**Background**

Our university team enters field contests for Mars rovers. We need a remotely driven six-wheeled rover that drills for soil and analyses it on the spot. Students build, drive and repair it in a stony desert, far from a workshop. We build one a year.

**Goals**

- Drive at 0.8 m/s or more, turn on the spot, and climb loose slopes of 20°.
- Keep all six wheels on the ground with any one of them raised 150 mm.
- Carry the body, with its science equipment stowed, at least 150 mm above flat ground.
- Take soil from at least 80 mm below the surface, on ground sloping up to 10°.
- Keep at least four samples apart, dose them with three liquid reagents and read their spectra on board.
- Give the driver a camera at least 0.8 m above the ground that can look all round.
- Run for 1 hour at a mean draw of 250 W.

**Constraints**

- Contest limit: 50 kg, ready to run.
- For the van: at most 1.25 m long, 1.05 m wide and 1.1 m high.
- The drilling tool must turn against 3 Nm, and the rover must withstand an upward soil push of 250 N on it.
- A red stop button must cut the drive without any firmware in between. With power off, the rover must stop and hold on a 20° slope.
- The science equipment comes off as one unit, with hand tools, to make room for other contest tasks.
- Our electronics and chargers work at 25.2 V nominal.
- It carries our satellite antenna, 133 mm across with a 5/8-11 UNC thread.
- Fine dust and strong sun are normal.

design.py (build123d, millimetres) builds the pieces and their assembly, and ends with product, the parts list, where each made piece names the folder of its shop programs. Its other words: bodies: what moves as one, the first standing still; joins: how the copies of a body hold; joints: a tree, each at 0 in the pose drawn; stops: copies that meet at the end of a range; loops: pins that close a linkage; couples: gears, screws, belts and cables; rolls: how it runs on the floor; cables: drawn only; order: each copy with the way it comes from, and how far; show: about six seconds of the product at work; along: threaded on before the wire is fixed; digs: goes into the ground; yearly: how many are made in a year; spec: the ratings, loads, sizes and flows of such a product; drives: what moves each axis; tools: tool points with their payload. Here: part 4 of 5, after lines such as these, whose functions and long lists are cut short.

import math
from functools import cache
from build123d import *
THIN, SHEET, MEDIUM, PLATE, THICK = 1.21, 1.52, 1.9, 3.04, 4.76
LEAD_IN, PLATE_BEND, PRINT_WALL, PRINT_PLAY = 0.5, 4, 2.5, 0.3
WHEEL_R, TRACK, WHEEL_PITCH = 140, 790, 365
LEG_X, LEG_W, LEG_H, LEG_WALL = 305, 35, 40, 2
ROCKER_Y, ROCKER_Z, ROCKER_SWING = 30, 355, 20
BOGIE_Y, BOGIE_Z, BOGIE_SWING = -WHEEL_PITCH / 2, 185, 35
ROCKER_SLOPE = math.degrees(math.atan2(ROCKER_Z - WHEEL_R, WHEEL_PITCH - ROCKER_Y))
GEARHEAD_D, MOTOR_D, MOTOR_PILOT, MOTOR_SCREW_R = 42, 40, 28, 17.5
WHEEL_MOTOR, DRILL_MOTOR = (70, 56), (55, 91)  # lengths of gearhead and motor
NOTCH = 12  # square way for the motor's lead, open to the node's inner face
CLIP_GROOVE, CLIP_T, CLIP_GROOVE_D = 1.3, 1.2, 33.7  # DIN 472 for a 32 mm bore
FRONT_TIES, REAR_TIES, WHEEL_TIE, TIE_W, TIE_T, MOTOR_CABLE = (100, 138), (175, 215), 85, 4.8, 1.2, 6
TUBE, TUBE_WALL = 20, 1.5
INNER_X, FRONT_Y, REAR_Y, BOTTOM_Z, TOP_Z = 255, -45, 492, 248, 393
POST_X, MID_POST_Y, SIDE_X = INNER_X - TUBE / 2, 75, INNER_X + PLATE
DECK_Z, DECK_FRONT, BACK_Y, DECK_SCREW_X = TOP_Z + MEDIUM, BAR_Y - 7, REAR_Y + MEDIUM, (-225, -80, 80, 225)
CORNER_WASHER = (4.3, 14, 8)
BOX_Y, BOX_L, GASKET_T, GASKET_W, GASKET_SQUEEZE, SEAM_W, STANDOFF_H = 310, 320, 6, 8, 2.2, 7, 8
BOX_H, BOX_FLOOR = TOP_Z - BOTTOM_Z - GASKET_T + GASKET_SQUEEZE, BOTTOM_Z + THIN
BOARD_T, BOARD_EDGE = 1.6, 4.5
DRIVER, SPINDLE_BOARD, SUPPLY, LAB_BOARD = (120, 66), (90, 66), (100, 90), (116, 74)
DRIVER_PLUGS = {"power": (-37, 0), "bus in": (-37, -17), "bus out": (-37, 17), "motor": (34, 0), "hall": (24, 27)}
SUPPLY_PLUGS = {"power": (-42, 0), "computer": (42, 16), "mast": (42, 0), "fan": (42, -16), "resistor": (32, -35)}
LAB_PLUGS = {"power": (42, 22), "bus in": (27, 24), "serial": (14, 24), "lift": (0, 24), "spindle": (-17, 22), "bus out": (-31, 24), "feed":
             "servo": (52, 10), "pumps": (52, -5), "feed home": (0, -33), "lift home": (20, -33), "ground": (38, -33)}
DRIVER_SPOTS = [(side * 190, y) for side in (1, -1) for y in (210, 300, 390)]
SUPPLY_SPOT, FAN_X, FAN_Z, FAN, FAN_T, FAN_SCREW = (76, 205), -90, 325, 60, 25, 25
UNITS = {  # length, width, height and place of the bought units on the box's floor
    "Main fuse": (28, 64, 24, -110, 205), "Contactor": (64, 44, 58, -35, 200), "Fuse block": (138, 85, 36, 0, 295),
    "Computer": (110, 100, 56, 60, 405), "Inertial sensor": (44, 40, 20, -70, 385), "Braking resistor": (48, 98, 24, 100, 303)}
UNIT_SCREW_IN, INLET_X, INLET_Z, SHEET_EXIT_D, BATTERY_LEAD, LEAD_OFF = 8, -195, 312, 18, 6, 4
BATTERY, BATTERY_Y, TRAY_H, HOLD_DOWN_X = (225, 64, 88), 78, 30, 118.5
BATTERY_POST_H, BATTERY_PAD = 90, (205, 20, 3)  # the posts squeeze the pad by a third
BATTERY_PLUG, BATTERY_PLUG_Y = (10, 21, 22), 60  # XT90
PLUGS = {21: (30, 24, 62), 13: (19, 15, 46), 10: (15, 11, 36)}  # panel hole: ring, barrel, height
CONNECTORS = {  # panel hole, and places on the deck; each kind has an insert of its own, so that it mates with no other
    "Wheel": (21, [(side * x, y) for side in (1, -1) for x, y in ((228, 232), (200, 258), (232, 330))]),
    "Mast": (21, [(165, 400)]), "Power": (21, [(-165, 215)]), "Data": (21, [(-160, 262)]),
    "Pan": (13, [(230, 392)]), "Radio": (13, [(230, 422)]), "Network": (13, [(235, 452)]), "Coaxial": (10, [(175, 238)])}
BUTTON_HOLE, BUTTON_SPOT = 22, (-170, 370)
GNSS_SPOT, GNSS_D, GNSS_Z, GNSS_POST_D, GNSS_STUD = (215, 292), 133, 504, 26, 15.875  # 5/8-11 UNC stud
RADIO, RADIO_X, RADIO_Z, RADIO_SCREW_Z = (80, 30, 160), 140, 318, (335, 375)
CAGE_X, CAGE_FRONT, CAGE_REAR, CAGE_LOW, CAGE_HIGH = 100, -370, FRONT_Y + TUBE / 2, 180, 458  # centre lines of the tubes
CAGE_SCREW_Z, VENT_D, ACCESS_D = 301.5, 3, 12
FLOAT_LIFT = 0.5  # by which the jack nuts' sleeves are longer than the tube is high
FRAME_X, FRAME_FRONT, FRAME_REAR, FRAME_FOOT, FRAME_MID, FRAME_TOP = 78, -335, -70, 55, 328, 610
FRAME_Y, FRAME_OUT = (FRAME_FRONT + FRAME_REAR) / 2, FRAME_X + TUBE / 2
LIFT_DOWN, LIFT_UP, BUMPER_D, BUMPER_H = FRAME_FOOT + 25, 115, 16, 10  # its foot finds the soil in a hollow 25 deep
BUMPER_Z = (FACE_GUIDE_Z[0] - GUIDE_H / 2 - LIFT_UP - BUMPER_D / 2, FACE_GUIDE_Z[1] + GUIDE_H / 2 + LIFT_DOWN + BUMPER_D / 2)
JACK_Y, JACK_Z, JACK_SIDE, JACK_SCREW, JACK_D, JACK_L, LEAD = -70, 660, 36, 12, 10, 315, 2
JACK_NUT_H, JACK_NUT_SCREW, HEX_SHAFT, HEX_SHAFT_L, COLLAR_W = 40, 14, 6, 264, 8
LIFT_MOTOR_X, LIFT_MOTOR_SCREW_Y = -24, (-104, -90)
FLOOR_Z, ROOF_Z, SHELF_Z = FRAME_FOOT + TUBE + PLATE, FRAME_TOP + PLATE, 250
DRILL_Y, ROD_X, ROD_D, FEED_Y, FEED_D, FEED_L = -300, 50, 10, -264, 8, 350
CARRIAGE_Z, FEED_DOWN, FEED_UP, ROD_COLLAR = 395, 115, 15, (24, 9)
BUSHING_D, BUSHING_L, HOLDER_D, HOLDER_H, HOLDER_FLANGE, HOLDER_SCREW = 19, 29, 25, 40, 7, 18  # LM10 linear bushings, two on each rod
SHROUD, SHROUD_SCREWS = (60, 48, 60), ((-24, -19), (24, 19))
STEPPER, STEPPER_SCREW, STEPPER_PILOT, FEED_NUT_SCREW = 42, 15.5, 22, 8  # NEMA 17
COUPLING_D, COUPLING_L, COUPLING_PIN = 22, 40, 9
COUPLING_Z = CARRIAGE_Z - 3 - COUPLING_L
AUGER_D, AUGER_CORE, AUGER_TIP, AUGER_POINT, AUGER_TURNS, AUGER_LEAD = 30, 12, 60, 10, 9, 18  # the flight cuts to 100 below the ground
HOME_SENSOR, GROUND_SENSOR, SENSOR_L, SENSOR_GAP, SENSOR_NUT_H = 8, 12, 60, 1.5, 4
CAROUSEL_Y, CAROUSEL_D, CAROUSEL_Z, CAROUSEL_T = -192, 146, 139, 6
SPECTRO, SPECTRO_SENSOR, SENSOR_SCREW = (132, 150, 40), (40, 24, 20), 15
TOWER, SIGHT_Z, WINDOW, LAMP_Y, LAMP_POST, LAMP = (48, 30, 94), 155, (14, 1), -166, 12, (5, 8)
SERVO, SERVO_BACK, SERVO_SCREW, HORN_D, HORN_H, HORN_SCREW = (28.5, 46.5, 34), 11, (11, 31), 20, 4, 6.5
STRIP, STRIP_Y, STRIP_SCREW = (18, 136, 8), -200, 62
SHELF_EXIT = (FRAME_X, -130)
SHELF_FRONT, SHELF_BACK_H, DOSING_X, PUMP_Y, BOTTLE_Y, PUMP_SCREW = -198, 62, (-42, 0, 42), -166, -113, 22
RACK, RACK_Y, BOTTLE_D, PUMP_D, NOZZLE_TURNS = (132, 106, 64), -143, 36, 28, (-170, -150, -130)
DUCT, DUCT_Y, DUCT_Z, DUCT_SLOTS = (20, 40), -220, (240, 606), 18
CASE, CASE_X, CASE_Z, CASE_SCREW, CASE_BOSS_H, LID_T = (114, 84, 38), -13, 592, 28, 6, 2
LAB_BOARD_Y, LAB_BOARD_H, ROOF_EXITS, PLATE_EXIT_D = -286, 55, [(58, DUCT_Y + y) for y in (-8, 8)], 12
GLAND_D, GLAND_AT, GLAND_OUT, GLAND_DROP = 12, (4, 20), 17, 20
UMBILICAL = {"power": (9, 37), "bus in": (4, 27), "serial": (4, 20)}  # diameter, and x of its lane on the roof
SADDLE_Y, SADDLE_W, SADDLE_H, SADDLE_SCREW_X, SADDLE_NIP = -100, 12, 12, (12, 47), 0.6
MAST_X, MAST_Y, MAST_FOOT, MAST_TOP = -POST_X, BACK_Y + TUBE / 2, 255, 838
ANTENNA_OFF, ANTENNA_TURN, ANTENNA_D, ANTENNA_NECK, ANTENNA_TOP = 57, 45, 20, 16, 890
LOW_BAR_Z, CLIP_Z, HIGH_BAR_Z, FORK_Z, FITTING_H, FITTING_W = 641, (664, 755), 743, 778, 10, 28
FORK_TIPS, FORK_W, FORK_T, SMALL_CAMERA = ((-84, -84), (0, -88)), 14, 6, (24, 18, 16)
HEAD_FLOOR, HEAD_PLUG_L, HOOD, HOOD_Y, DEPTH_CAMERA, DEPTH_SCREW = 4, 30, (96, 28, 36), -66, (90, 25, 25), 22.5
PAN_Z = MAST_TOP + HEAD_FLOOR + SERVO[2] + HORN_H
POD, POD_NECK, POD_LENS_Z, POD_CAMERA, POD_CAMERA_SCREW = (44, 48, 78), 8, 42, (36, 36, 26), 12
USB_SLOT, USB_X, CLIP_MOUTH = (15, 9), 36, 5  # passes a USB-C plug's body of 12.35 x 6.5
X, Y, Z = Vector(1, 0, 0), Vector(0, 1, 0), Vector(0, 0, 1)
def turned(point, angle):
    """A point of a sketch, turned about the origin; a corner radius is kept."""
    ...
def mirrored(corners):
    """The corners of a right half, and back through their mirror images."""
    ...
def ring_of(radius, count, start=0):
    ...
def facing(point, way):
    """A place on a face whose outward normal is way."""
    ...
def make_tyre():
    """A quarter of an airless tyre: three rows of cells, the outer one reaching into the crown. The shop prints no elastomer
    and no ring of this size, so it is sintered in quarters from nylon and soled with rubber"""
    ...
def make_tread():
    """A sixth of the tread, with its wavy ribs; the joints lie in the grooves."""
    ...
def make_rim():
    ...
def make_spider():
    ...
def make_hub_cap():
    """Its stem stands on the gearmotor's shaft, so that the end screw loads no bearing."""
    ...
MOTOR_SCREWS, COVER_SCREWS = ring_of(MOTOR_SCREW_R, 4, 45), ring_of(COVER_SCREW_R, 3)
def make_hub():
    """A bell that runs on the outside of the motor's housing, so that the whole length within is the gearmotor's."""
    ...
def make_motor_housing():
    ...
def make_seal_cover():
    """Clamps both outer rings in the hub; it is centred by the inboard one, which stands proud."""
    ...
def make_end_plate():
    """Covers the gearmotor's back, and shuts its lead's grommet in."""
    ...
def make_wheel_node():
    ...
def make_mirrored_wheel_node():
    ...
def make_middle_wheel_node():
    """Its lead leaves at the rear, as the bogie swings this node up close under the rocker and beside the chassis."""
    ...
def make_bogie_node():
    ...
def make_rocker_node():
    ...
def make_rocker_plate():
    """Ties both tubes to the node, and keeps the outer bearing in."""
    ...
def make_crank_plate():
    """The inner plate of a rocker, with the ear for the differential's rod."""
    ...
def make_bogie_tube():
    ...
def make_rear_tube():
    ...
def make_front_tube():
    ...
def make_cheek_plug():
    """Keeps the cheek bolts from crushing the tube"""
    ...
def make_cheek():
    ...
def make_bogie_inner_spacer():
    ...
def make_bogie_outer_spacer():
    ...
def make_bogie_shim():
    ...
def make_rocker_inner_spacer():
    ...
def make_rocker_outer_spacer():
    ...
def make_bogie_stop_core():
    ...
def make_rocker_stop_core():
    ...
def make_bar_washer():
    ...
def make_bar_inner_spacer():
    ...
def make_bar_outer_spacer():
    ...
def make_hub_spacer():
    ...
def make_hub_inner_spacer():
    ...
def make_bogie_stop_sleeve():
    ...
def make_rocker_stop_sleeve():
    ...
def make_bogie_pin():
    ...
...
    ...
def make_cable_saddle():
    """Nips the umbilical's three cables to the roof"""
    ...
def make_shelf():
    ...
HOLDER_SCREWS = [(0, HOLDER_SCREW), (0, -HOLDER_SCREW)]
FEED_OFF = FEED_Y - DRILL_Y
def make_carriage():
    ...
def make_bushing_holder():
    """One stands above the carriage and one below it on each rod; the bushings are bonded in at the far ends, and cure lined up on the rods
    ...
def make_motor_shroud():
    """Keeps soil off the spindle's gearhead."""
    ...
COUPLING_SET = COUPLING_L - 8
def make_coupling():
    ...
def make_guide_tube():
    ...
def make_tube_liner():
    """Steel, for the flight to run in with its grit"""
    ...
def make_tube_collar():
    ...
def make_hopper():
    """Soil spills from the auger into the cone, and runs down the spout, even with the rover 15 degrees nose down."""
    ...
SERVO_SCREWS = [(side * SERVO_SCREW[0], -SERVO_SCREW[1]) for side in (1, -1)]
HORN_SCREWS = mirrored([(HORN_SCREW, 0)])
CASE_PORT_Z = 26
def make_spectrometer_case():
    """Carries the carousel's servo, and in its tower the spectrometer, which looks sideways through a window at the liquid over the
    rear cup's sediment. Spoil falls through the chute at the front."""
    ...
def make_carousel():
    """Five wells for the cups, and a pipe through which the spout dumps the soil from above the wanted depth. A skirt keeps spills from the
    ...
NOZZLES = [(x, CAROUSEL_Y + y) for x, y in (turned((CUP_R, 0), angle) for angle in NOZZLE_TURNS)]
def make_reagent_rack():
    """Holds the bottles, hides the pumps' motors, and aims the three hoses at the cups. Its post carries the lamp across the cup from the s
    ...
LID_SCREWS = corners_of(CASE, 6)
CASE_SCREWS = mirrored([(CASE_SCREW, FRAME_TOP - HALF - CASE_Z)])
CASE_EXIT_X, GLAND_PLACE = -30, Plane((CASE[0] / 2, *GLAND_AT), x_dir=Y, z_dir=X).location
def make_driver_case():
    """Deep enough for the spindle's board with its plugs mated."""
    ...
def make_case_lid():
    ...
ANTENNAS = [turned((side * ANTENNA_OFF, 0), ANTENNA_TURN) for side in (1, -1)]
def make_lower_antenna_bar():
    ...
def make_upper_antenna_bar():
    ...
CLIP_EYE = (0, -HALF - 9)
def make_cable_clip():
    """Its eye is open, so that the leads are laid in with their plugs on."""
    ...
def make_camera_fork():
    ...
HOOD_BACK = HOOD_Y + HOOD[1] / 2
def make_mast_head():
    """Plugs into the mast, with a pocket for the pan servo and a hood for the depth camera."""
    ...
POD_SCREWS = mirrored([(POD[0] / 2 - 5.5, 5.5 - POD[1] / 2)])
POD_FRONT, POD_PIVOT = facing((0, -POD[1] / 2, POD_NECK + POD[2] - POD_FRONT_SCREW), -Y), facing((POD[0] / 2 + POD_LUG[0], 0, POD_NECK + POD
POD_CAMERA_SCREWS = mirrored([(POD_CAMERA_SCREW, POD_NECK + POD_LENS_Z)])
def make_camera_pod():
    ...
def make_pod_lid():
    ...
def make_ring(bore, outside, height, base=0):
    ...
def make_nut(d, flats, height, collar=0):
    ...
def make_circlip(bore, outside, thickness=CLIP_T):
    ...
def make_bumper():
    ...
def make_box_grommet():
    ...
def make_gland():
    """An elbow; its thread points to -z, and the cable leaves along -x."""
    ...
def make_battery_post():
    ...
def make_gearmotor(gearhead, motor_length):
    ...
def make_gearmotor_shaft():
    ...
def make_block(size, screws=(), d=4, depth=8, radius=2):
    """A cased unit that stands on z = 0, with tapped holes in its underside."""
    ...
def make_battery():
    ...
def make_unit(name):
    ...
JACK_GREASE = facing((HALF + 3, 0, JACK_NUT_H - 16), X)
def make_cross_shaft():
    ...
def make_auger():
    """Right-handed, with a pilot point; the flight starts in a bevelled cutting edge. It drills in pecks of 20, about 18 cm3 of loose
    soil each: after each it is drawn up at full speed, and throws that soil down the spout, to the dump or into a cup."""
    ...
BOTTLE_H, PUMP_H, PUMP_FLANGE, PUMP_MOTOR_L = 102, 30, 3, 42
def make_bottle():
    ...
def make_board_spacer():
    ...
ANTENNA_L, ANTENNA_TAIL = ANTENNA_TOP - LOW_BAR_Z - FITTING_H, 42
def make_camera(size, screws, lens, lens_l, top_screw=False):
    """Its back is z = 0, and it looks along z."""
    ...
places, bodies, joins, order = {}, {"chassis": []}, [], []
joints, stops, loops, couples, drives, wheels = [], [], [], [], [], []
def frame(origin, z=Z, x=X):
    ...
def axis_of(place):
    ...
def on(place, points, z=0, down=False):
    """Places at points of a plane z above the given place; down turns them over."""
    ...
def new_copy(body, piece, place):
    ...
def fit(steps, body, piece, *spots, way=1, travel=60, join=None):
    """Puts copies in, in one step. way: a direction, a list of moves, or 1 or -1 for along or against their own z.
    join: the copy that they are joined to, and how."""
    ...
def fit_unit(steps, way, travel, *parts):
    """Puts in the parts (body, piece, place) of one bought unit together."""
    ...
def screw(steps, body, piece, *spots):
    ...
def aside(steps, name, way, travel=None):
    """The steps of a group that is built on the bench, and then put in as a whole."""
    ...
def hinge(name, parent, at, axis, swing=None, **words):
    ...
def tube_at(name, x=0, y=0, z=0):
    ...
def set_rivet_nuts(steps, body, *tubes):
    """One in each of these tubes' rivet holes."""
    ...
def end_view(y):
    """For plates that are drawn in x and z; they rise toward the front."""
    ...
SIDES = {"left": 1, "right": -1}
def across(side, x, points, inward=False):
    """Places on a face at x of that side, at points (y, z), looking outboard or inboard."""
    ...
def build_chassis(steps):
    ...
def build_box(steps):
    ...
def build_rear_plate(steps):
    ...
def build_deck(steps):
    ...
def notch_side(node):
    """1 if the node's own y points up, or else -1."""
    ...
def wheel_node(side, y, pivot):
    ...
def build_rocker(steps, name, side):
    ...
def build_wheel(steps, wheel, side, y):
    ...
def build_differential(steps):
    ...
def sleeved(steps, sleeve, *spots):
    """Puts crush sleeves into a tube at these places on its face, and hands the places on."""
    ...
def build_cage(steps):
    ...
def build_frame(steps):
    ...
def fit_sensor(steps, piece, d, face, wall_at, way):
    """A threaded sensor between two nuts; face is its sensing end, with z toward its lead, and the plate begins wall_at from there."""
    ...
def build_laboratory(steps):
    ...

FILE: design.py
def build_drill(steps):
    body, top, axis = "lift", Pos(0, 0, FLOOR_Z), Pos(0, DRILL_Y, 0)
    rods = fit(steps, body, "Guide rod", *on(top, ROD_SPOTS), travel=540)
    screw(steps, body, "Button screw M5x12", *on(top, ROD_SPOTS, -PLATE, down=True))

    def collars(z):
        names = fit(steps, body, "Rod collar", *on(Pos(0, 0, z), ROD_SPOTS), travel=FRAME_TOP - z + 5)
        joins.extend([name, rod, "clamp"] for name, rod in zip(names, rods))
        return names[0]

    low = collars(CARRIAGE_Z - HOLDER_H - FEED_DOWN - ROD_COLLAR[1])
    parts, plate = aside(steps, "drill carriage", Z, FRAME_TOP - AUGER_TIP + 5), axis * Pos(0, 0, CARRIAGE_Z)
    fit(parts, "feed", "Carriage", plate)
    for name, side in SIDES.items():
        above, below = plate * Pos(side * ROD_X, 0, THICK), plate * Pos(side * ROD_X, 0, 0) * Rot(180, 0, 0)
        for piece, place in (("Upper bushing holder", above), ("Bushing holder", below)):
            slider = aside(parts, f"{name} {piece.lower()}", axis_of(place), 10)
            holder = fit(slider, "feed", piece, place)
            fit(slider, "feed", "Linear bushing", place * Pos(0, 0, HOLDER_H - BUSHING_L), travel=35, join=(holder, "glue"))
        screw(parts, "feed", "Button screw M4x25", *on(above, HOLDER_SCREWS, HOLDER_FLANGE))
        fit(parts, "feed", "Lock nut M4", *on(below, HOLDER_SCREWS, HOLDER_FLANGE), travel=12)
    face, = on(plate, [(0, 0)], THICK, down=True)
    motor = fit_unit(parts, Z, 35, ("feed", "Drill gearmotor", face), ("spindle", "Drill gearmotor shaft", face))
    screw(parts, "feed", "Button screw M4x12", *on(plate, MOTOR_SCREWS, down=True))
    fit(parts, "feed", "Motor shroud", plate * Pos(0, 0, THICK), travel=sum(DRILL_MOTOR) + 5)
    screw(parts, "feed", "Tapping screw 2.9x13", *on(plate, SHROUD_SCREWS, down=True))
    tool = aside(parts, "auger", -Z, 25)
    coupling = fit(tool, "spindle", "Coupling", axis * Pos(0, 0, COUPLING_Z))
    fit(tool, "spindle", "Auger", axis * Pos(0, 0, AUGER_TIP), way=-1, travel=30)
    fit(tool, "spindle", "Spring pin", frame((0, DRILL_Y - 10, COUPLING_Z + COUPLING_PIN), Y), travel=25, join=(coupling, "press"))
    screw(parts, "spindle", "Set screw M5x5", frame((-COUPLING_D / 2, DRILL_Y, COUPLING_Z + COUPLING_SET), -X, Y))
    nut = fit(parts, "feed", "Feed nut", plate * Pos(0, FEED_OFF, 0), way=-1, travel=15)
    screw(parts, "feed", "Button screw M3x8", *on(plate, mirrored([(FEED_NUT_SCREW, FEED_OFF)]), THICK))
    high = collars(CARRIAGE_Z + THICK + HOLDER_H + FEED_UP)
    joints.append({"name": "feed", "type": "slide", "on": body, "moves": "feed", "at": list(plate.position), "axis": [0, 0, 1], "range": [-FEED_DOWN, FEED_UP]})
    stops.extend([{"joint": "feed", "at": -FEED_DOWN, "between": ["Bushing holder-1", low]}, {"joint": "feed", "at": FEED_UP, "between": ["Upper bushing holder-1", high]}])
    hinge("spindle", "feed", plate.position, Z)
    # 340 mNm at 9 A and 5300 rpm at the motor, 12:1 at 81%: 440 rpm, and 370 on a flat pack; loose soil climbs this flight from 320
    drives.append({"joint": "spindle", "by": motor, "rated": 3.3, "peak": 5, "speed": 2640})
    return nut

def build_roof(steps, feed_nut):
    body, top = "lift", Pos(0, 0, ROOF_Z)
    parts = aside(steps, "roof", Z, FEED_L + 10)
    roof = fit(parts, body, "Roof", Pos(0, 0, FRAME_TOP))
    fit(parts, body, "Plate grommet", *on(top, ROOF_EXITS), travel=8, join=(roof, "snap"))
    motor_top = CARRIAGE_Z + THICK + sum(DRILL_MOTOR) + FEED_UP + SENSOR_GAP
    fit_sensor(parts, "Home sensor", HOME_SENSOR, Pos(0, DRILL_Y, motor_top), FRAME_TOP - motor_top, 1)
    fit(parts, body, "Cable saddle", top * Pos(0, SADDLE_Y), travel=15)
    screw(parts, body, "Tapping screw 2.9x9.5", *on(top, SADDLE_SCREWS, -PLATE, down=True))
    jack_screws = [(JACK_Y + y, JACK_Z + z) for y, z in JACK_SCREWS]
    for side in SIDES.values():
        fit(parts, body, "Clinch nut M4", *across(side, FRAME_OUT - PLATE, jack_screws, inward=True), travel=5, join=(roof, "press"))
    stepper, feed_screw = fit_unit(parts, Z, FEED_L + 5, (body, "Feed motor", top * Pos(0, FEED_Y)), ("feed screw", "Feed screw", top * Pos(0, FEED_Y)))
    screw(parts, body, "Button screw M3x6", *on(top * Pos(0, FEED_Y), STEPPER_SCREWS, -PLATE, down=True))
    shaft = frame((0, JACK_Y, JACK_Z), X, Y)
    motor = fit_unit(parts, Z, 30, (body, "Lift motor", Pos(LIFT_MOTOR_X, JACK_Y, JACK_Z)), ("cross shaft", "Lift motor output", shaft * Pos(0, 0, LIFT_MOTOR_X)))
    screw(parts, body, "Button screw M4x10", *on(top, [(LIFT_MOTOR_X, y) for y in LIFT_MOTOR_SCREW_Y], -PLATE, down=True))
    screw(steps, body, "Button screw M4x12", *on(top, CROSS_SCREWS))
    screw(steps, body, "Button screw M5x12", *on(top, ROD_SPOTS))
    board = top * Pos(0, LAB_BOARD_Y, LAB_BOARD_H)
    fit(steps, body, "Board spacer", *on(board, board_holes(LAB_BOARD), -LAB_BOARD_H), travel=10)
    fit(steps, body, "Lab board", board, travel=10)
    screw(steps, body, "Button screw M3x6", *on(board, board_holes(LAB_BOARD), BOARD_T))
    hinge("feed screw", body, (0, FEED_Y, ROOF_Z), Z)
    couples.append({"follows": "feed screw", "drive": "feed", "ratio": -360 / LEAD, "between": [feed_screw, feed_nut], "unit": True})
    # 0.17 Nm at 180 rpm and 0.19 Nm when slow, on a lead of 2, at 30%. It stalls, which its encoder tells, before the thrust can lift
    # the bogies: that takes 250 N on the level and 190 N facing 15 degrees uphill
    drives.append({"joint": "feed", "by": [stepper, feed_screw], "rated": 160, "peak": 180, "speed": 6})

    case = frame((CASE_X, FRAME_FRONT - HALF, CASE_Z), -Y)
    fit(steps, body, "Driver case", case, travel=10)
    screw(steps, body, "Button screw M4x12", *on(case, CASE_SCREWS, PRINT_WALL))
    fit(steps, body, "Cable gland", case * GLAND_PLACE, travel=12)
    fit(steps, body, "Gland nut", *on(case * GLAND_PLACE, [(0, 0)], -PRINT_WALL, down=True), travel=10)
    fit(steps, body, "Spindle board", case * Pos(0, 0, PRINT_WALL + CASE_BOSS_H), travel=25)
    screw(steps, body, "Tapping screw 2.9x9.5", *on(case, board_holes(SPINDLE_BOARD), PRINT_WALL + CASE_BOSS_H + BOARD_T))
    fit(steps, body, "Case lid", case * Pos(0, 0, CASE[2]), travel=10)
    screw(steps, body, "Tapping screw 2.9x9.5", *on(case, LID_SCREWS, CASE[2] + LID_T))
    return motor


def build_module(steps):
    module, body = aside(steps, "science module", -Y, 150), "lift"
    guides = build_cage(module)
    inner = aside(module, "inner frame", Z, CAGE_HIGH)
    rails = build_frame(inner)
    build_laboratory(inner)
    duct = fit(inner, body, "Wiring duct", Pos(FRAME_X - HALF - DUCT[0] / 2, DUCT_Y, DUCT_Z[0]), travel=380, join=(rails[1], "glue"))
    joins.append([duct, rails[2], "glue"])
    motor = build_roof(inner, build_drill(inner))
    bumpers = []
    for z, own in zip(BUMPER_Z, (module, inner)):
        spots = on(end_view(FRAME_FRONT - HALF), mirrored([(FRAME_X, z)]))
        bumpers.append(fit(own, body, "Bumper", *spots, travel=15)[0])
        screw(own, body, "Button screw M4x12", *(spot * Pos(0, 0, 4) for spot in spots))
    shaft = frame((0, JACK_Y, JACK_Z), X, Y)
    hinge("cross shaft", body, shaft.position, X)
    for name, side in SIDES.items():
        gearbox, nut_place = shaft * Pos(0, 0, side * CAGE_X), frame((side * CAGE_X, JACK_Y, CAGE_HIGH + HALF), Z, X * side)
        _, bevel, spindle, nut = fit_unit(module, Z, JACK_L, (body, "Jack case", gearbox), ("cross shaft", "Jack input", gearbox),
                                          (f"{name} jack", "Jack screw", Pos(side * CAGE_X, JACK_Y, JACK_Z)), ("chassis", "Jack nut", nut_place))
        screw(module, body, "Button screw M4x30", *across(side, 2 * CAGE_X - FRAME_OUT, [(JACK_Y + y, JACK_Z + z) for y, z in JACK_SCREWS]))
        screw(module, "chassis", "Button screw M4x6", nut_place * JACK_GREASE)
        # The nut's screws are tight on their sleeves, not on the rail: it floats 1 mm each way, and the jack takes no side load
        under = on(nut_place, [(0, JACK_NUT_SCREW), (0, -JACK_NUT_SCREW)], -TUBE - FLOAT_LIFT, down=True)
        fit(module, "chassis", "Float sleeve", *(spot * Pos(0, 0, -TUBE - FLOAT_LIFT) for spot in under), travel=TUBE + 3)
        fit(module, "chassis", "Large washer M4", *under, travel=10)
        screw(module, "chassis", "Button screw M4x30", *(spot * Pos(0, 0, 1) for spot in under))
        hinge(f"{name} jack", body, nut_place.position, Z)
        couples.append({"follows": f"{name} jack", "drive": "lift", "ratio": 360 / LEAD, "between": [spindle, nut], "unit": True})
    couples.append({"follows": "cross shaft", "drive": "right jack", "ratio": 1, "between": [bevel, spindle], "unit": True})
    bar = fit(module, "cross shaft", "Cross shaft", shaft, travel=HEX_SHAFT_L)
    for side in SIDES.values():
        fit(module, "cross shaft", "Shaft collar", shaft * Pos(0, 0, side * (2 * CAGE_X - FRAME_OUT + COLLAR_W / 2 + 0.2)), way=side, travel=25, join=(bar, "clamp"))
    joints.insert(0, {"name": body, "type": "slide", "on": "chassis", "moves": body, "at": [0, FRAME_Y, FRAME_MID], "axis": [0, 0, 1], "range": [-LIFT_DOWN, LIFT_UP]})
    stops.extend({"joint": body, "at": at, "between": [bumper, guide]} for at, bumper, guide in zip((LIFT_UP, -LIFT_DOWN), bumpers, guides))
    # 0.6 Nm at 150 rpm and 0.85 Nm at the bridge's 2 A, on a lead of 2, at 25%; weight and guides ask 190 N. The ground sensor stops it on the soil
    drives.append({"joint": body, "by": motor, "rated": 400, "peak": 650, "speed": 5})
    screw(steps, "chassis", "Cap screw M6x12", *on(Pos(0, 0, CAGE_HIGH - HALF + TUBE_WALL), [(side * POST_X, y) for side in SIDES.values() for y in POST_Y[:2]]))
    for side in SIDES.values():
        fit(steps, "chassis", "Button screw M5x12", frame((side * CAGE_X, CAGE_REAR + HALF - TUBE_WALL, CAGE_SCREW_Z), -Y), way=[Y * -32, X * side * 60, Z * 200])


def build_mast(steps):
    body, back = "chassis", end_view(BACK_Y)
    mast, axis = aside(steps, "mast", Y, 30), Pos(MAST_X, MAST_Y, 0)
    set_rivet_nuts(mast, body, fit(mast, body, "Mast", tube_at("Mast", MAST_X, MAST_Y)))
    for piece, z in zip(("Lower antenna bar", "Cable clip", "Upper antenna bar", "Cable clip", "Camera fork"), FITTINGS_Z):
        fit(mast, body, piece, axis * Pos(0, 0, z), travel=MAST_TOP - z + 5)
        screw(mast, body, "Button screw M4x12", frame((MAST_X, MAST_Y + FITTING_W / 2, z + FITTING_H / 2), Y))
    fit(mast, body, "Rod antenna", *on(axis, ANTENNAS, LOW_BAR_Z + FITTING_H), travel=190)
    fit(mast, body, "Antenna nut", *on(axis, ANTENNAS, LOW_BAR_Z, down=True), travel=40)
    for x, y in FORK_TIPS:
        fit(mast, body, "Small camera", frame((MAST_X + x, MAST_Y + y + SMALL_CAMERA[2] / 2, FORK_Z + FITTING_H - FORK_T - SMALL_CAMERA[1] / 2), -Y), travel=20)
    screw(mast, body, "Button screw M3x10", *on(axis, FORK_TIPS, FORK_Z + FITTING_H))
    head, top = aside(mast, "mast head", Z, HEAD_PLUG_L + 35), axis * Pos(0, 0, MAST_TOP)
    fit(head, body, "Mast head", top)
    fit(head, body, "Depth camera", top * frame((0, HOOD_BACK - PRINT_WALL, HOOD[2] / 2), -Y), travel=35)
    screw(head, body, "Button screw M3x8", *on(top * end_view(HOOD_BACK), mirrored([(DEPTH_SCREW, HOOD[2] / 2)]), down=True))
    servo = fit_unit(head, Z, 40, (body, "Servo", axis * Pos(0, 0, PAN_Z - HORN_H)), ("pan", "Servo horn", axis * Pos(0, 0, PAN_Z - HORN_H)))
    screw(head, body, "Button screw M3x8", *on(top, SERVO_SCREWS, down=True))
    pod = axis * Pos(0, 0, PAN_Z)
    fit(head, "pan", "Camera pod", pod, travel=10)
    screw(head, "pan", "Button screw M3x16", *on(pod, HORN_SCREWS, POD_NECK + PRINT_WALL))
    fit(head, "pan", "Pan camera", pod * frame((0, POD[1] / 2 - PRINT_WALL, POD_NECK + POD_LENS_Z), -Y), way=Z, travel=65)
    screw(head, "pan", "Button screw M3x8", *on(pod * end_view(POD[1] / 2), POD_CAMERA_SCREWS, down=True))
    fit(head, "pan", "Pod lid", pod * Pos(0, 0, POD_NECK + POD[2]), travel=10)
    screw(head, "pan", "Tapping screw 2.9x9.5", *on(pod, POD_SCREWS, POD_NECK + POD[2] + LID_T))
    screw(head, "pan", "Tapping screw 2.9x9.5", pod * POD_FRONT)
    screw(head, "pan", "Tapping screw 2.9x6.5", pod * POD_PIVOT)
    screw(mast, body, "Tapping screw 2.9x9.5", frame((MAST_X, MAST_Y + HALF, HEAD_SCREW_Z), Y))
    low, high = sleeved(steps, "Wide sleeve", *on(back, END_SCREWS[2:], -TUBE, down=True))
    screw(steps, body, "Button screw M6x35", low)
    fit(steps, body, "Long knob", high, travel=40)
    hinge("pan", body, pod.position, Z, 180)
    drives.append({"joint": "pan", "by": servo, "rated": 0.8, "peak": 4, "speed": 270})


def build_battery(steps):
    floor = Pos(0, BATTERY_Y, BOTTOM_Z + SHEET)
    pack = aside(steps, "battery", Z, 190)
    battery = fit(pack, "chassis", "Battery", floor)
    fit(pack, "chassis", "Battery plug", frame((BATTERY_PLUG[2] / 2 - BATTERY[0] / 2, BATTERY_PLUG_Y, INLET_Z), -X, Y), travel=15, join=(battery, "press"))
    clamp, top = aside(steps, "hold-down", Z, 100), floor * Pos(0, 0, BATTERY_POST_H)
    bar = fit(clamp, "chassis", "Hold-down", top)
    fit(clamp, "chassis", "Battery pad", top * Pos(0, 0, -BATTERY_PAD[2]), way=-1, travel=10, join=(bar, "glue"))
    screw(steps, "chassis", "Button screw M5x10", *on(top, mirrored([(HOLD_DOWN_X, 0)]), PLATE))


build_chassis(order)
build_box(order)
for name, side in SIDES.items():
    build_rocker(order, name, side)
build_rear_plate(order)
build_deck(order)
build_differential(order)
for name, side in SIDES.items():
    for wheel, y in (("front", -WHEEL_PITCH), ("middle", 0), ("rear", WHEEL_PITCH)):
        build_wheel(order, f"{name} {wheel} wheel", side, y)
build_module(order)
build_mast(order)
build_battery(order)


# Supply rails
#   25.2 V (21 to 29.4): lithium-ion pack with protection board, 10 A on average and 100 A for seconds; 10 mm2 leads through the
#       80 A main fuse and the contactor to the fuse block: 10 A for each wheel driver and the supply board, 20 A for the module,
#       2 A for the radio. When the pack is full or cut off, the supply board's chopper holds this rail under 31 V with the 6.8 ohm
#       braking resistor: 140 W, against the 90 W that come back down a slope of 25 degrees at full speed.
#   Stop line, 25.2 V, 0.4 A: from the main fuse's 2 A tap through the stop button to the contactor's coil and, as the third core
#       of the bus cable, to the coils of the twelve brake relays. No firmware lies in its path.
#   12 V, 2 x 3 A: fused converters on the supply board, one for the computer, one for the fan, the cameras and the pan servo.
#   12 V, 3 A: a converter on the lab board, for the pumps, the carousel's servo and the three proximity sensors.
#   3.3 V: a converter on the lab board and on each driver board, for logic, Hall sensors, thermistors and encoders.
#   5 V: the computer's USB ports, for the depth camera, the receiver with its inertial sensor, and the spectrometer with its lamp.
# Drivers, inputs and their cables
#   Six wheel motors (5.5 A, 9 A for seconds) with Hall encoders and winding thermistors: one three-phase driver board each, on the
#       CAN bus, which lowers the current as the winding warms. Each motor's own lead, 3 x 1 mm2 and six signal cores, is tied along
#       the legs to a plug of its own on the deck: two 5 A contacts a phase and six for the signals.
#   Wheel brakes: two changeover relays on each driver board. When the stop button is pressed, the main fuse blows, the pack cuts out
#       or the rover is parked, they drop, take the motor off its bridge and short its windings. Through 91:1 that stops the rover
#       within 0.1 m, and on 25 degrees it creeps at about 1 cm/s.
#   Spindle motor (9 A, 14 A for seconds) with Hall encoder and thermistor: the spindle board, in the case on the frame, with the
#       bus's terminator linked in; a slack loop to the carriage.
#   Lift motor (1.5 A) and feed stepper (1 A) with encoders and home sensors, ground sensor, carousel servo, three pumps: the lab
#       board, on the CAN bus through the umbilical. The lift's and the feed's screws hold without power.
#   Cameras: the computer, through the mast's plug. Pan servo: 12 V and its serial bus by a small plug. Radio: battery voltage and
#       Ethernet by two more. Satellite antenna: 50 ohm cable through a TNC bulkhead.
# A lead with several cores, its return among them, is drawn as one cable, and runs to its socket without the plug that mates
# with a board

cables = []


def cable(d, colour, *way, bend=70):
    """A cable through corners, each rounded as far as its legs allow; a body's name says what carries the corners after it."""
    body, owners, corners = "chassis", [], []
    for item in way:
        if isinstance(item, str):
            body = item
        else:
            owners.append(body)
            corners.append(Vector(item))
    legs = [b - a for a, b in zip(corners, corners[1:])]
    turns = [0, *(math.tan(math.radians(a.get_angle(b)) / 2) for a, b in zip(legs, legs[1:])), 0]
    radii = [min(bend, leg.length / max(a + b, 1e-6)) for leg, a, b in zip(legs, turns, turns[1:])]
    cuts = [0, *(turn * min(pair) for turn, pair in zip(turns[1:], zip(radii, radii[1:]))), 0]
    through = []
    for k, leg in enumerate(legs):
        along = leg.normalized()
        ends = [(owners[k], corners[k] + along * cuts[k]), (owners[k + 1], corners[k + 1] - along * cuts[k + 1])]
        for owner, point in ends[:1 + (leg.length - cuts[k] - cuts[k + 1] > 0.01)]:
            through.append([owner, [round(v, 2) for v in point], [round(v, 4) for v in along]])
    cables.append({"d": d, "finish": f"{colour} rubber", "through": through})


def strand(corners, offset):
    """The corners of a cable that keeps its place beside a bundle's middle line."""
    corners, offset = [Vector(corner) for corner in corners], Vector(offset)
    ways = [(b - a).normalized() for a, b in zip(corners, corners[1:])]
    beside = [corners[0] + offset]
    for corner, before, after in zip(corners[1:], ways, [*ways[1:], ways[-1]]):
        offset -= before * (offset.dot(before + after) / before.dot(before + after))
        beside.append(corner + offset)
    return beside


def arch(start, end, height):
    """From one upright terminal to another, at that height."""
    start, end = Vector(start), Vector(end)
    return [start, Vector(start.X, start.Y, height), Vector(end.X, end.Y, height), end]


def coil(centre, first, second, lead, turns):
    """Corners of a coil, which lies in the square of two half sides and advances by lead at each turn."""
    signs = ((1, 1), (-1, 1), (-1, -1), (1, -1))
    return [Vector(centre) + first * signs[k % 4][0] + second * signs[k % 4][1] + lead * (k / 4) for k in range(round(4 * turns))]


def terminal(board, plugs, name, copy=0):
    return (places[board][copy] * Pos(*plugs[name], BOARD_T)).position


def unit_top(name, x=0, y=0):
    _, _, height, *spot = UNITS[name]
    return Vector(spot[0] + x, spot[1] + y, BOX_FLOOR + height)


def plug_top(kind, copy=0):
    hole, spots = CONNECTORS[kind]
    return Vector(*spots[copy], DECK_Z + PLUGS[hole][2])


def socket_foot(kind, copy=0):
    return Vector(*CONNECTORS[kind][1][copy], DECK_Z - 22)


def tie_loom(piece, *points):
    """Ties round the cable that was drawn last and its neighbours, at these of its points."""
    names = [new_copy(body, piece, facing(point, way)) for body, point, way in (cables[-1]["through"][k] for k in points)]
    order.append({"put": names, "in_place": "tied"})


RED, BLUE, YELLOW, GREEN = "#b3261e", "#2f7fc4", "#d8b62c", "#3f8f55"
BUS_Z, BRANCH_Z, MAIN_Z, SIGNAL_Z = 280, 314, 334, 348  # levels of the wiring in the box


def wire_box():
    wall, plug = BOX_Y - BOX_L / 2, Vector(-(BATTERY[0] + BATTERY_PLUG[2]) / 2, BATTERY_PLUG_Y, INLET_Z)
    for colour, up, end, inside in ((RED, LEAD_OFF, unit_top("Main fuse", 0, -22), []), ("black", -LEAD_OFF, unit_top("Fuse block", -62, -24), [(INLET_X + 50, wall + 80, INLET_Z - LEAD_OFF)])):
        z = INLET_Z + up
        cable(BATTERY_LEAD, colour, plug + Z * up, (INLET_X, plug.Y, z), (INLET_X, wall + 3, z), (INLET_X, end.Y if not inside else wall + 20, z), *inside, (end.X, end.Y, z), end)
    cable(6, RED, *arch(unit_top("Main fuse", 0, 22), unit_top("Contactor", -18), MAIN_Z))
    cable(6, RED, *arch(unit_top("Contactor", 18), unit_top("Fuse block", -17, -24), MAIN_Z))
    button = Vector(*BUTTON_SPOT, DECK_Z - 45)
    for start, end in ((unit_top("Main fuse", -8, 6), button - X * 4), (unit_top("Contactor", -8, 15), button + X * 4)):
        cable(2.5, YELLOW, start, (start.X, start.Y, BRANCH_Z + 12), (end.X, end.Y - 30, BRANCH_Z + 12), (end.X, end.Y, BRANCH_Z + 12), end)
    cable(2.5, "black", *arch(unit_top("Contactor", 4, 15), unit_top("Fuse block", -31, -34), BRANCH_Z + 6))
    for k, (x, y) in enumerate(DRIVER_SPOTS):
        side, row = math.copysign(1, x), k % 3 - 1
        cable(5, RED, *arch(unit_top("Fuse block", side * 52, row * 12), terminal("Driver board", DRIVER_PLUGS, "power", k), BRANCH_Z))
        for d, colour, name, off in ((MOTOR_CABLE, "black", "motor", 3), (2.5, "grey", "hall", -3)):  # with slack for a hand through the hatch
            start, end = terminal("Driver board", DRIVER_PLUGS, name, k), socket_foot("Wheel", k) + Y * off
            cable(d, colour, start, start + Z * 40, (side * 160, (start.Y + end.Y) / 2, BRANCH_Z + 12), end - Z * 30, end)
    stations = [(k, name) for k in (2, 1, 0, 3, 4, 5) for name in ("bus out", "bus in")]
    bus = [unit_top("Computer", 45, 30), *(terminal("Driver board", DRIVER_PLUGS, name, k) for k, name in stations), socket_foot("Data") + Y * 4]
    for start, end, height in zip(bus[::2], bus[1::2], (MAIN_Z, BUS_Z, BUS_Z, SIGNAL_Z, BUS_Z, BUS_Z, SIGNAL_Z)):
        cable(3, GREEN, *arch(start, end, height))
    cable(2.5, YELLOW, *arch(unit_top("Contactor", -14, 15), bus[1] + Y * 2.5, SIGNAL_Z + 18))
    supply = {name: terminal("Supply board", SUPPLY_PLUGS, name) for name in SUPPLY_PLUGS}
    cable(5, RED, *arch(unit_top("Fuse block", 25, -12), supply["power"], BRANCH_Z))
    for colour, x in ((RED, -2.5), ("black", 2.5)):
        cable(3, colour, *arch(supply["resistor"] + X * x, unit_top("Braking resistor", 8 + 2 * x, -40), BRANCH_Z - 16))
    cable(6, RED, *arch(unit_top("Fuse block", -35, 0), socket_foot("Power"), SIGNAL_Z - 4))
    cable(4, RED, *arch(unit_top("Fuse block", 25, 22), socket_foot("Radio"), SIGNAL_Z + 8))
    cable(4, YELLOW, *arch(supply["computer"], unit_top("Computer", 20, -42), MAIN_Z - 8))
    for kind, x, y, higher in (("Mast", -2, 8, 0), ("Pan", 2, -6, 10)):
        cable(3, YELLOW, *arch(supply["mast"] + X * x, socket_foot(kind) - Y * 2.5, MAIN_Z + 4 + higher))
        cable(4, "grey", *arch(unit_top("Computer", 45, y), socket_foot(kind) + Y * 2.5, MAIN_Z - 6 + higher))
    cable(3, YELLOW, *arch(supply["fan"], (-20, 340, 0), SIGNAL_Z + 14)[:3], (-20, 455, SIGNAL_Z), (FAN_X + FAN / 2, 455, SIGNAL_Z))
    cable(5, "white", *arch(unit_top("Computer", 30, 42), socket_foot("Network"), SIGNAL_Z))
    cable(4, "black", *arch(unit_top("Computer", -45, -30), socket_foot("Data") + X * 4, SIGNAL_Z + 6))
    cable(3, BLUE, *arch(unit_top("Computer", -30, -42), socket_foot("Data") - Y * 4, SIGNAL_Z + 12))
    cable(3.5, "black", *arch(unit_top("Computer", -45, -10), unit_top("Inertial sensor", 10, 10), MAIN_Z - 8))
    cable(3, "black", *arch(unit_top("Inertial sensor", 10, -5), socket_foot("Coaxial"), SIGNAL_Z - 4))


def wire_wheels(name, side):
    """The three motors' leads join in one loom, all outside the tubes; the loops at the rocker and the bogie are their slack."""
    rocker, bogie, lying = f"{name} rocker", f"{name} bogie", (LEG_H + MOTOR_CABLE) / 2
    sunk, beside = (NOTCH - LEG_W) / 2, -(LEG_W + MOTOR_CABLE) / 2
    over_the_top = [(WHEEL_TIE - 29, lying, 0), (44, 58, sunk), (0, 58, sunk), (0, MOTOR_D / 2, sunk)]
    from_behind = [(WHEEL_TIE - 27, 0, beside), (0, -29, -34.5), (-46, -29, -34.5), (-46, 0, sunk), (-MOTOR_D / 2, 0, sunk)]

    def on_leg(way, along, up=lying, out=0):
        y, z = turned((along, up), -ROCKER_SLOPE)
        return Vector(side * (LEG_X + out), ROCKER_Y + way * y, ROCKER_Z + z)

    def at_wheel(y, pivot, *points):
        """Points along the leg from a wheel's axle, upward, and outboard."""
        node = wheel_node(side, y, pivot)
        return [(node * Pos(along, up * notch_side(node), out)).position for along, up, out in points]

    tops = [plug_top("Wheel", k + 3 * (side < 0)) for k in range(3)]
    loom = [tops[0], (tops[0].X, tops[0].Y, 522), (side * 326, 205, 522), (side * 330, 175, 432), (side * 310, 15, 408)]
    strands = (strand(loom, (side * x, y, 0))[2:] for x, y in ring_of(3.5, 3, 210))
    front, middle, rear = ([top, (top.X, top.Y, height), *way] for top, height, way in zip(tops, (522, 498, 498), strands))
    cable(MOTOR_CABLE, "black", *front[:4], rocker, front[4], on_leg(-1, 82, out=3.1), on_leg(-1, 205, out=3.1), on_leg(-1, 232, 64),
          bogie, *at_wheel(-WHEEL_PITCH, (BOGIE_Y, BOGIE_Z), (116, 118, 0), (WHEEL_TIE + 27, lying, 0), *over_the_top), bend=45)
    cable(MOTOR_CABLE, "black", *middle[:4], rocker, middle[4], on_leg(-1, 82, out=-3.1), on_leg(-1, 185, out=-3.1), on_leg(-1, 235, 30, -45),
          bogie, *at_wheel(0, (BOGIE_Y, BOGIE_Z), (175, 0, -48), (WHEEL_TIE + 20, 0, beside), *from_behind), bend=45)
    cable(MOTOR_CABLE, "black", *rear[:4], rocker, (side * 312, 115, 380), on_leg(1, 140), *at_wheel(WHEEL_PITCH, (ROCKER_Y, ROCKER_Z), *over_the_top), bend=45)


def wire_module():
    lab = {name: terminal("Lab board", LAB_PLUGS, name) for name in LAB_PLUGS}
    driver = {name: terminal("Spindle board", DRIVER_PLUGS, name) for name in DRIVER_PLUGS}
    top, data, over = plug_top("Power"), plug_top("Data"), lab["power"].Z + 22

    # The umbilical's loop takes up the lift's travel; its sheath ends in front of the saddle
    def to_board(x, z, end):
        return [(x, -175, z), (end.X, -225, over), (end.X, end.Y, over), end]

    umbilical = [top, (top.X, top.Y, 530), (-20, 200, 503), (105, 190, 455), (135, 215, 505), (100, 70, 580)]
    for colour, name, offset, rise in (("black", "power", (0, 0, 0), 0), (BLUE, "bus in", (-7, 0, 0), 14), (BLUE, "serial", (0, -8, 0), -20)):
        way, (d, lane) = strand(umbilical, offset), UMBILICAL[name]
        lying, stripped = ROOF_Z + d / 2, SADDLE_Y - 30
        if name != "power":
            way[:2] = [start := data + Vector(offset) * 0.6, (start.X, start.Y, way[1].Z)]
        cable(d, colour, *way[:5], "lift", way[5] + Z * rise, (lane, 5, lying), *([(lane, stripped, lying)] if name == "power" else to_board(lane, lying, lab[name])))
        if name == "power":
            tie_loom("Loom tie", 5)
            for core, x in ((RED, 1.8), ("black", -1.8)):
                cable(3.5, core, "lift", (lane + x, stripped, lying), *to_board(lane + x, lying, lab[name] + X * x))

    # The spectrometer's lead; its spare length hangs in a coil on the cage
    window, head = Vector(SPECTRO[0] / 2, CAROUSEL_Y, FLOOR_Z + CASE_PORT_Z), places["Spectrometer"][0].position + Vector(0, 10, -SPECTRO_SENSOR[1] / 2)
    beam, outside = CAGE_HIGH + HALF + 2, CAGE_X + HALF + 4

    def to_spectrometer(x, y, z):
        return [(FRAME_X + 7, window.Y + y, window.Z + z), (34 - y, window.Y + y, window.Z + z), (x, head.Y - 20, window.Z + z), (x, head.Y, window.Z + z), (x, head.Y, head.Z)]

    cable(4, "black", data + X * 4, (data.X + 4, data.Y, 485), (-140, 150, 485), (-140, CAGE_REAR + 4, beam), (200, CAGE_REAR + 4, beam), (200, CAGE_REAR - 25, beam), (outside + 14, -60, 445),
          *coil((outside + 12, -105, 378), Z * 66, Y * -58, X * -4.2, 2.5), (outside, -70, 290),
          "lift", (*SHELF_EXIT, 285), (*SHELF_EXIT, 225), (FRAME_X + 7, window.Y + 2.5, 175), *to_spectrometer(12, 2.5, 0))
    lamp, rack_port = places["Lamp"][0].position + Y * 1.5, SHELF_Z - RACK[2] + 13
    cable(2, "white", "lift", lamp + Z * (LAMP[0] / 2), (lamp.X, lamp.Y, rack_port), (30, PUMP_Y, rack_port), (FRAME_X + 5, PUMP_Y, rack_port), (FRAME_X + 7, window.Y - 1, 150),
          *to_spectrometer(6, -1, 3), bend=10)

    # Supply and bus of the spindle's driver; the motor's cable hangs in a loop that follows the carriage
    exit_x, exit_y = CASE_X + CASE_EXIT_X, FRAME_FRONT - HALF - CASE[2] / 2 - 3
    for colour, start, end, across_it, aside_it in (("black", "spindle", "power", 0, -1.2), ("white", "spindle", "power", 2.4, 1.2), (GREEN, "bus out", "bus out", -2.4, 0)):
        start, end = lab[start] + X * 2 * aside_it, driver[end] - Z * 2 * aside_it
        cable(2.2, colour, "lift", start, (start.X + 20, start.Y + 12, 752), (exit_x + across_it, exit_y - 16, 752),
              (exit_x + across_it, exit_y, CASE_Z + 64), (exit_x + across_it, exit_y, CASE_Z + 29), (end.X, exit_y, end.Z), end)
        if colour == "black":
            tie_loom("Wire tie", 1, 3)
    gland, motor, hall = places["Cable gland"][0].position, driver["motor"], driver["hall"]
    cable(3, "#7a1f1f", "lift", gland + Vector(GLAND_OUT, 0, -1.2), (motor.X, gland.Y, gland.Z - 1.2), (motor.X, motor.Y, gland.Z - 1.2))
    cable(2, "grey", "lift", gland + Vector(GLAND_OUT, 0, 1.6), (motor.X + 6, gland.Y, gland.Z + 1.6), (motor.X + 6, gland.Y, hall.Z), (hall.X, gland.Y, hall.Z), hall)
    elbow, lead = gland + X * GLAND_OUT, Vector(*turned((MOTOR_D / 2, 0), 235)) + Vector(0, DRILL_Y, CARRIAGE_Z + THICK + sum(DRILL_MOTOR) - 5)
    cable(MOTOR_CABLE, "#7a1f1f", "lift", elbow - Z * 4, (elbow.X, elbow.Y, 548), (25, FRAME_FRONT - 7, 480), (-30, FRAME_FRONT - 7, 480),
          "feed", (-30, FRAME_FRONT - 7, lead.Z), lead)

    # Lift and feed motors
    cable(4, RED, "lift", lab["lift"], (lab["lift"].X, lab["lift"].Y, over), (-12, -222, over), (LIFT_MOTOR_X, -208, JACK_Z - 24), (LIFT_MOTOR_X, JACK_Y - 112, JACK_Z - 24))
    cable(4, YELLOW, "lift", lab["feed"], (lab["feed"].X, lab["feed"].Y, over - 4), (-42, -235, over - 4), (-42, -235, ROOF_Z + 20), (-42, FEED_Y, ROOF_Z + 20),
          (-STEPPER / 2, FEED_Y, ROOF_Z + 20))

    # Down the duct to the carousel's servo, the pumps and the sensors
    (duct_x, front), (_, rear), strip_z = *ROOF_EXITS, FLOOR_Z - PLATE + STRIP[2]
    for name, y, bay, higher in (("servo", front - 2.2, -45.5, -6), ("pumps", front + 2.2, -32.5, 0)):
        start, end = lab[name], (FRAME_X, STRIP_Y + bay, strip_z)
        cable(4, "black", "lift", start, (start.X, start.Y, over + higher), (duct_x, y, over + higher), (duct_x, y, DUCT_Z[0] - 15), (*end[:2], 190), end)
    feed_home, lift_home, ground = ((place * Pos(0, 0, SENSOR_L)).position for place in (*reversed(places["Home sensor"]), *places["Ground sensor"]))
    edge = LAB_BOARD_Y - LAB_BOARD[1] / 2 - 14
    cable(3, "grey", "lift", feed_home, feed_home + Z * 22, (0, edge, feed_home.Z + 30), (0, edge, over - 4), (0, lab["feed home"].Y, over - 4), lab["feed home"])
    slot = (DUCT_Z[0] + DUCT_Z[1]) / 2 - 70
    for name, y, rest in (("lift home", rear - 2, [(duct_x, rear - 2, slot), (duct_x, DUCT_Y + DUCT[1] / 2 - 2, slot), (duct_x, -170, slot), (lift_home.X, -140, lift_home.Z), lift_home]),
                          ("ground", rear + 2, [(duct_x, rear + 2, DUCT_Z[0] - 30), (ground.X + 10, ground.Y, 180), ground + Z * 25, ground])):
        start = lab[name]
        cable(3, "grey", "lift", start, (start.X, start.Y, over + 8), (duct_x, y, over + 8), *rest)
    cable(3, "black", "lift", (FRAME_X + 3, STRIP_Y - 6.5, strip_z), (FRAME_X + 3, window.Y - 2.5, window.Z - 1), (SERVO[0] / 2, window.Y - 2.5, window.Z - 1))
    shelf_top = SHELF_Z + PLATE
    for k, (x, (nozzle_x, nozzle_y)) in enumerate(zip(DOSING_X, NOZZLES)):
        y, z = PUMP_Y + 2.6 * (k - 1), SHELF_Z - RACK[2] + 10
        cable(2.5, "black", "lift", (FRAME_X - 3, STRIP_Y + 19.5 + 13 * k, strip_z), (FRAME_X, y, 160), (FRAME_X, y, z), (x, y, z), (x, y, shelf_top - PUMP_MOTOR_L), bend=10)
        cable(4, "white", "lift", *arch((x, BOTTLE_Y, SHELF_Z - RACK[2] + PRINT_WALL + BOTTLE_H), (x, PUMP_Y + 8, shelf_top + PUMP_H), 312))
        cable(4, "white", "lift", *arch((x, PUMP_Y - 8, shelf_top + PUMP_H), (nozzle_x, nozzle_y, SHELF_Z - RACK[2] - 12), 305))


def wire_mast():
    top, pan, eye = plug_top("Mast"), plug_top("Pan"), Vector(MAST_X, MAST_Y + CLIP_EYE[1], 0)
    loom = [top, (top.X, top.Y, 512), (150, 452, 512), (135, 473, DECK_Z + 8), (eye.X, eye.Y, DECK_Z + 8), (eye.X, eye.Y, CLIP_Z[0] + 30)]
    strands = sorted((strand(loom, (x, y, 0)) for x, y in ring_of(3.1, 5)), key=lambda way: way[-1].X)
    strands[2][:2] = [pan, (pan.X, pan.Y, 500)]
    free = CLIP_Z[1] + FITTING_H + 4
    hood, under_fork = Vector(MAST_X + USB_X, MAST_Y + HOOD_BACK - PRINT_WALL, MAST_TOP + HOOD[2] / 2), FORK_Z + FITTING_H - FORK_T - SMALL_CAMERA[1] / 2
    for way, (x, y) in zip(strands, FORK_TIPS):
        back = Vector(MAST_X + x, MAST_Y + y + SMALL_CAMERA[2] / 2, under_fork)
        cable(3.5, "black", *way, *((way[-1].X, way[-1].Y, free + up) for up in (-4, 8)), *([(MAST_X - 12, back.Y + 18, under_fork)] if x else []), back + Y * 18, back)
    servo, pod = Vector(MAST_X, MAST_Y + SERVO_BACK, MAST_TOP + (HEAD_FLOOR + SERVO[2]) / 2), Vector(MAST_X, MAST_Y + POD[1] / 2 - PRINT_WALL, PAN_Z + POD_NECK + POD_LENS_Z - 10)
    cable(3.5, "#7a1f1f", *strands[2], (strands[2][-1].X, strands[2][-1].Y, free), (MAST_X + 18, eye.Y - 2, free + 10), (MAST_X + 18, MAST_Y + 4, 815), (MAST_X, MAST_Y + 34, 830), servo + Y * 23, servo)
    # Its loop lets the pod turn half a turn each way
    cable(3.5, "black", *strands[4], (strands[4][-1].X, strands[4][-1].Y, free - 2), (MAST_X + 23, eye.Y + 1, free + 6), (MAST_X + 21, MAST_Y + 18, 802), (MAST_X - 45, MAST_Y + 85, 815),
          "pan", (MAST_X - 45, MAST_Y + 85, pod.Z), pod + Y * 24, pod)
    cable(3.5, "black", *strands[3], *((strands[3][-1].X, strands[3][-1].Y, free + up) for up in (-3, 9)), (hood.X, hood.Y + 24, 800), hood + Y * 24, hood)

    radio = Vector(RADIO_X, BACK_Y + RADIO[1] / 2, RADIO_Z + RADIO[2])
    for k, (x, y) in enumerate(ANTENNAS):
        tail, port, behind = Vector(MAST_X + x, MAST_Y + y, LOW_BAR_Z + FITTING_H - ANTENNA_TAIL), radio - X * (26 - 16 * k), REAR_Y + 45 + 9 * k
        cable(7, "black", tail, (tail.X, tail.Y, 500), (MAST_X + 10 - 45 * k, behind, 410), (20, behind, 410), (port.X - 62, radio.Y + 9 * k, 512 + 8 * k), (port.X, port.Y, 512 + 8 * k), port)
    network, power = plug_top("Network"), plug_top("Radio")
    cable(13, "#3553b8", network, network + Vector(-6, 0, 38))  # the plug's boot
    cable(5, "white", network + Vector(-6, 0, 38), network + Vector(-10, 0, 60), (radio.X + 26, radio.Y, network.Z + 60), radio + X * 26)
    cable(4, YELLOW, power, power + Z * 24, (radio.X + 66, radio.Y, power.Z + 24), (radio.X + RADIO[0] / 2, radio.Y, power.Z + 24))
    coaxial, port = plug_top("Coaxial"), Vector(GNSS_SPOT[0] - 22, GNSS_SPOT[1], GNSS_Z)
    cable(3, "black", coaxial, coaxial + Z * 30, port - Z * 22, port)


wire_box()
for name, side in SIDES.items():
    wire_wheels(name, side)
wire_module()
wire_mast()


def copies(piece, shape):
    return [place * shape for place in places[piece]]


if __name__ == "__main__":
    assembly = Compound(children=[
        *copies("Front plate", make_front_plate()),  # Front plate
        *copies("Tall post", make_tall_post()),  # Tall post
        *copies("Stiffener", make_stiffener()),  # Stiffener
        *copies("Side plate", make_side_plate()),  # Side plate
        *copies("Rear post", make_rear_post()),  # Rear post
        *copies("Bridge", make_bridge()),  # Bridge
        *copies("Rocker axle", make_rocker_axle()),  # Rocker axle
        *copies("Axle mount", make_axle_mount()),  # Axle mount
        *copies("Battery tray", make_battery_tray()),  # Battery tray
        *copies("Box", make_box()),  # Box
        *copies("Driver board", make_driver_board()),  # Driver board
        *copies("Spindle board", make_spindle_board()),  # Spindle board
        *copies("Supply board", make_supply_board()),  # Supply board

        *copies("Side panel", make_side_panel()),  # Side panel
        *copies("Rocker node", make_rocker_node()),  # Rocker node
        *copies("Rear tube", make_rear_tube()),  # Rear tube
        *copies("Wheel node", make_wheel_node()),  # Wheel node
        *copies("Mirrored wheel node", make_mirrored_wheel_node()),  # Mirrored wheel node
        *copies("Middle wheel node", make_middle_wheel_node()),  # Middle wheel node
        *copies("Motor housing", make_motor_housing()),  # Motor housing
        *copies("Hub", make_hub()),  # Hub
        *copies("Hub spacer", make_hub_spacer()),  # Hub spacer
        *copies("Hub inner spacer", make_hub_inner_spacer()),  # Hub inner spacer
        *copies("Seal cover", make_seal_cover()),  # Seal cover
        *copies("End plate", make_end_plate()),  # End plate
        *copies("Front tube", make_front_tube()),  # Front tube
        *copies("Crank plate", make_crank_plate()),  # Crank plate
        *copies("Rocker outer spacer", make_rocker_outer_spacer()),  # Rocker outer spacer
        *copies("Rocker inner spacer", make_rocker_inner_spacer()),  # Rocker inner spacer
        *copies("Rocker plate", make_rocker_plate()),  # Rocker plate
        *copies("Cheek plug", make_cheek_plug()),  # Cheek plug
        *copies("Cheek", make_cheek()),  # Cheek
        *copies("Bogie stop core", make_bogie_stop_core()),  # Bogie stop core
        *copies("Bogie stop sleeve", make_bogie_stop_sleeve()),  # Bogie stop sleeve
        *copies("Bogie node", make_bogie_node()),  # Bogie node
        *copies("Bogie outer spacer", make_bogie_outer_spacer()),  # Bogie outer spacer
        *copies("Bogie inner spacer", make_bogie_inner_spacer()),  # Bogie inner spacer
        *copies("Bogie tube", make_bogie_tube()),  # Bogie tube
        *copies("Bogie shim", make_bogie_shim()),  # Bogie shim
        *copies("Bogie pin", make_bogie_pin()),  # Bogie pin
        *copies("End washer", make_end_washer()),  # End washer
        *copies("Rocker stop core", make_rocker_stop_core()),  # Rocker stop core
        *copies("Rocker stop sleeve", make_rocker_stop_sleeve()),  # Rocker stop sleeve
        *copies("Bar post", make_bar_post()),  # Bar post
        *copies("Differential bar", make_differential_bar()),  # Differential bar
        *copies("Bar washer", make_bar_washer()),  # Bar washer
        *copies("Bar inner spacer", make_bar_inner_spacer()),  # Bar inner spacer
        *copies("Bar outer spacer", make_bar_outer_spacer()),  # Bar outer spacer
        *copies("Rear plate", make_rear_plate()),  # Rear plate
        *copies("Cleat", make_cleat()),  # Cleat
        *copies("Deck", make_deck()),  # Deck
        *copies("Gasket", make_gasket()),  # Gasket
        *copies("Hatch", make_hatch()),  # Hatch
        *copies("Hatch gasket", make_hatch_gasket()),  # Hatch gasket
        *copies("Antenna post", make_antenna_post()),  # Antenna post
        *copies("Rim", make_rim()),  # Rim
        *copies("Tyre", make_tyre()),  # Tyre
        *copies("Tread", make_tread()),  # Tread
        *copies("Spider", make_spider()),  # Spider
        *copies("Hub cap", make_hub_cap()),  # Hub cap
        *copies("Carrier beam", make_carrier_beam()),  # Carrier beam
        *copies("Carrier arm", make_carrier_arm()),  # Carrier arm
        *copies("Cage top rail", make_cage_top_rail()),  # Cage top rail
        *copies("Cage rear upright", make_cage_rear_upright()),  # Cage rear upright
        *copies("Cage upright", make_cage_upright()),  # Cage upright
        *copies("Cage low rail", make_cage_low_rail()),  # Cage low rail
        *copies("Cage cross rail", make_cage_cross_rail()),  # Cage cross rail
        *copies("Face guide", make_face_guide()),  # Face guide
        *copies("Corner guide", make_corner_guide()),  # Corner guide
        *copies("Guide sleeve", make_guide_sleeve()),  # Guide sleeve
        *copies("Side guide", make_side_guide()),  # Side guide
        *copies("Frame upright", make_frame_upright()),  # Frame upright
        *copies("Frame strip rail", make_frame_strip_rail()),  # Frame strip rail
        *copies("Frame side rail", make_frame_side_rail()),  # Frame side rail
        *copies("Frame rear upright", make_frame_rear_upright()),  # Frame rear upright
        *copies("Frame cross rail", make_frame_cross_rail()),  # Frame cross rail
        *copies("Frame head rail", make_frame_head_rail()),  # Frame head rail
        *copies("Frame foot rail", make_frame_foot_rail()),  # Frame foot rail
        *copies("Corner plate", make_corner_plate()),  # Corner plate
        *copies("Floor", make_floor()),  # Floor
        *copies("Spectrometer case", make_spectrometer_case()),  # Spectrometer case
        *copies("Carousel", make_carousel()),  # Carousel
        *copies("Guide tube", make_guide_tube()),  # Guide tube
        *copies("Tube liner", make_tube_liner()),  # Tube liner
        *copies("Tube collar", make_tube_collar()),  # Tube collar
        *copies("Hopper", make_hopper()),  # Hopper
        *copies("Shelf", make_shelf()),  # Shelf
        *copies("Reagent rack", make_reagent_rack()),  # Reagent rack
        *copies("Carriage", make_carriage()),  # Carriage
        *copies("Bushing holder", make_bushing_holder()),  # Bushing holder
        *copies("Upper bushing holder", make_bushing_holder()),  # Upper bushing holder
        *copies("Motor shroud", make_motor_shroud()),  # Motor shroud
        *copies("Coupling", make_coupling()),  # Coupling
        *copies("Roof", make_roof()),  # Roof
        *copies("Cable saddle", make_cable_saddle()),  # Cable saddle
        *copies("Lab board", make_lab_board()),  # Lab board
        *copies("Driver case", make_driver_case()),  # Driver case
        *copies("Case lid", make_case_lid()),  # Case lid
        *copies("Wide sleeve", make_wide_sleeve()),  # Wide sleeve
        *copies("Float sleeve", make_float_sleeve()),  # Float sleeve
        *copies("Mast", make_mast()),  # Mast
        *copies("Lower antenna bar", make_lower_antenna_bar()),  # Lower antenna bar
        *copies("Cable clip", make_cable_clip()),  # Cable clip
        *copies("Upper antenna bar", make_upper_antenna_bar()),  # Upper antenna bar
        *copies("Camera fork", make_camera_fork()),  # Camera fork
        *copies("Mast head", make_mast_head()),  # Mast head
        *copies("Camera pod", make_camera_pod()),  # Camera pod
        *copies("Pod lid", make_pod_lid()),  # Pod lid
        *copies("Hold-down", make_hold_down()),  # Hold-down
        *copies("Antenna nut", make_nut(ANTENNA_NECK, 19, 4)),  # Antenna nut
        *copies("Auger", make_auger()),  # Auger
        *copies("Battery", make_battery()),  # Battery
        *copies("Battery pad", make_block(BATTERY_PAD)),  # Battery pad
        *copies("Battery plug", make_block(BATTERY_PLUG)),  # Battery plug
        *copies("Battery post", make_battery_post()),  # Battery post
        *copies("Board spacer", make_board_spacer()),  # Board spacer
        *copies("Bogie circlip", make_circlip(27, CLIP_GROOVE_D)),  # Bogie circlip
        *copies("Bottle", make_bottle()),  # Bottle
        *copies("Box grommet", make_box_grommet()),  # Box grommet
        *copies("Braking resistor", make_unit("Braking resistor")),  # Braking resistor
        *copies("Bumper", make_bumper()),  # Bumper
        *copies("Cable gland", make_gland()),  # Cable gland
        *copies("Computer", make_unit("Computer")),  # Computer
        *copies("Contactor", make_unit("Contactor")),  # Contactor
        *copies("Corner washer", make_ring(*CORNER_WASHER)),  # Corner washer
        *copies("Cross shaft", make_cross_shaft()),  # Cross shaft
        *copies("Depth camera", make_camera(DEPTH_CAMERA, mirrored([(DEPTH_SCREW, 0)]), 12, 0.5)),  # Depth camera
        *copies("Drill gearmotor", make_gearmotor(*DRILL_MOTOR)),  # Drill gearmotor
        *copies("Drill gearmotor shaft", make_gearmotor_shaft()),  # Drill gearmotor shaft
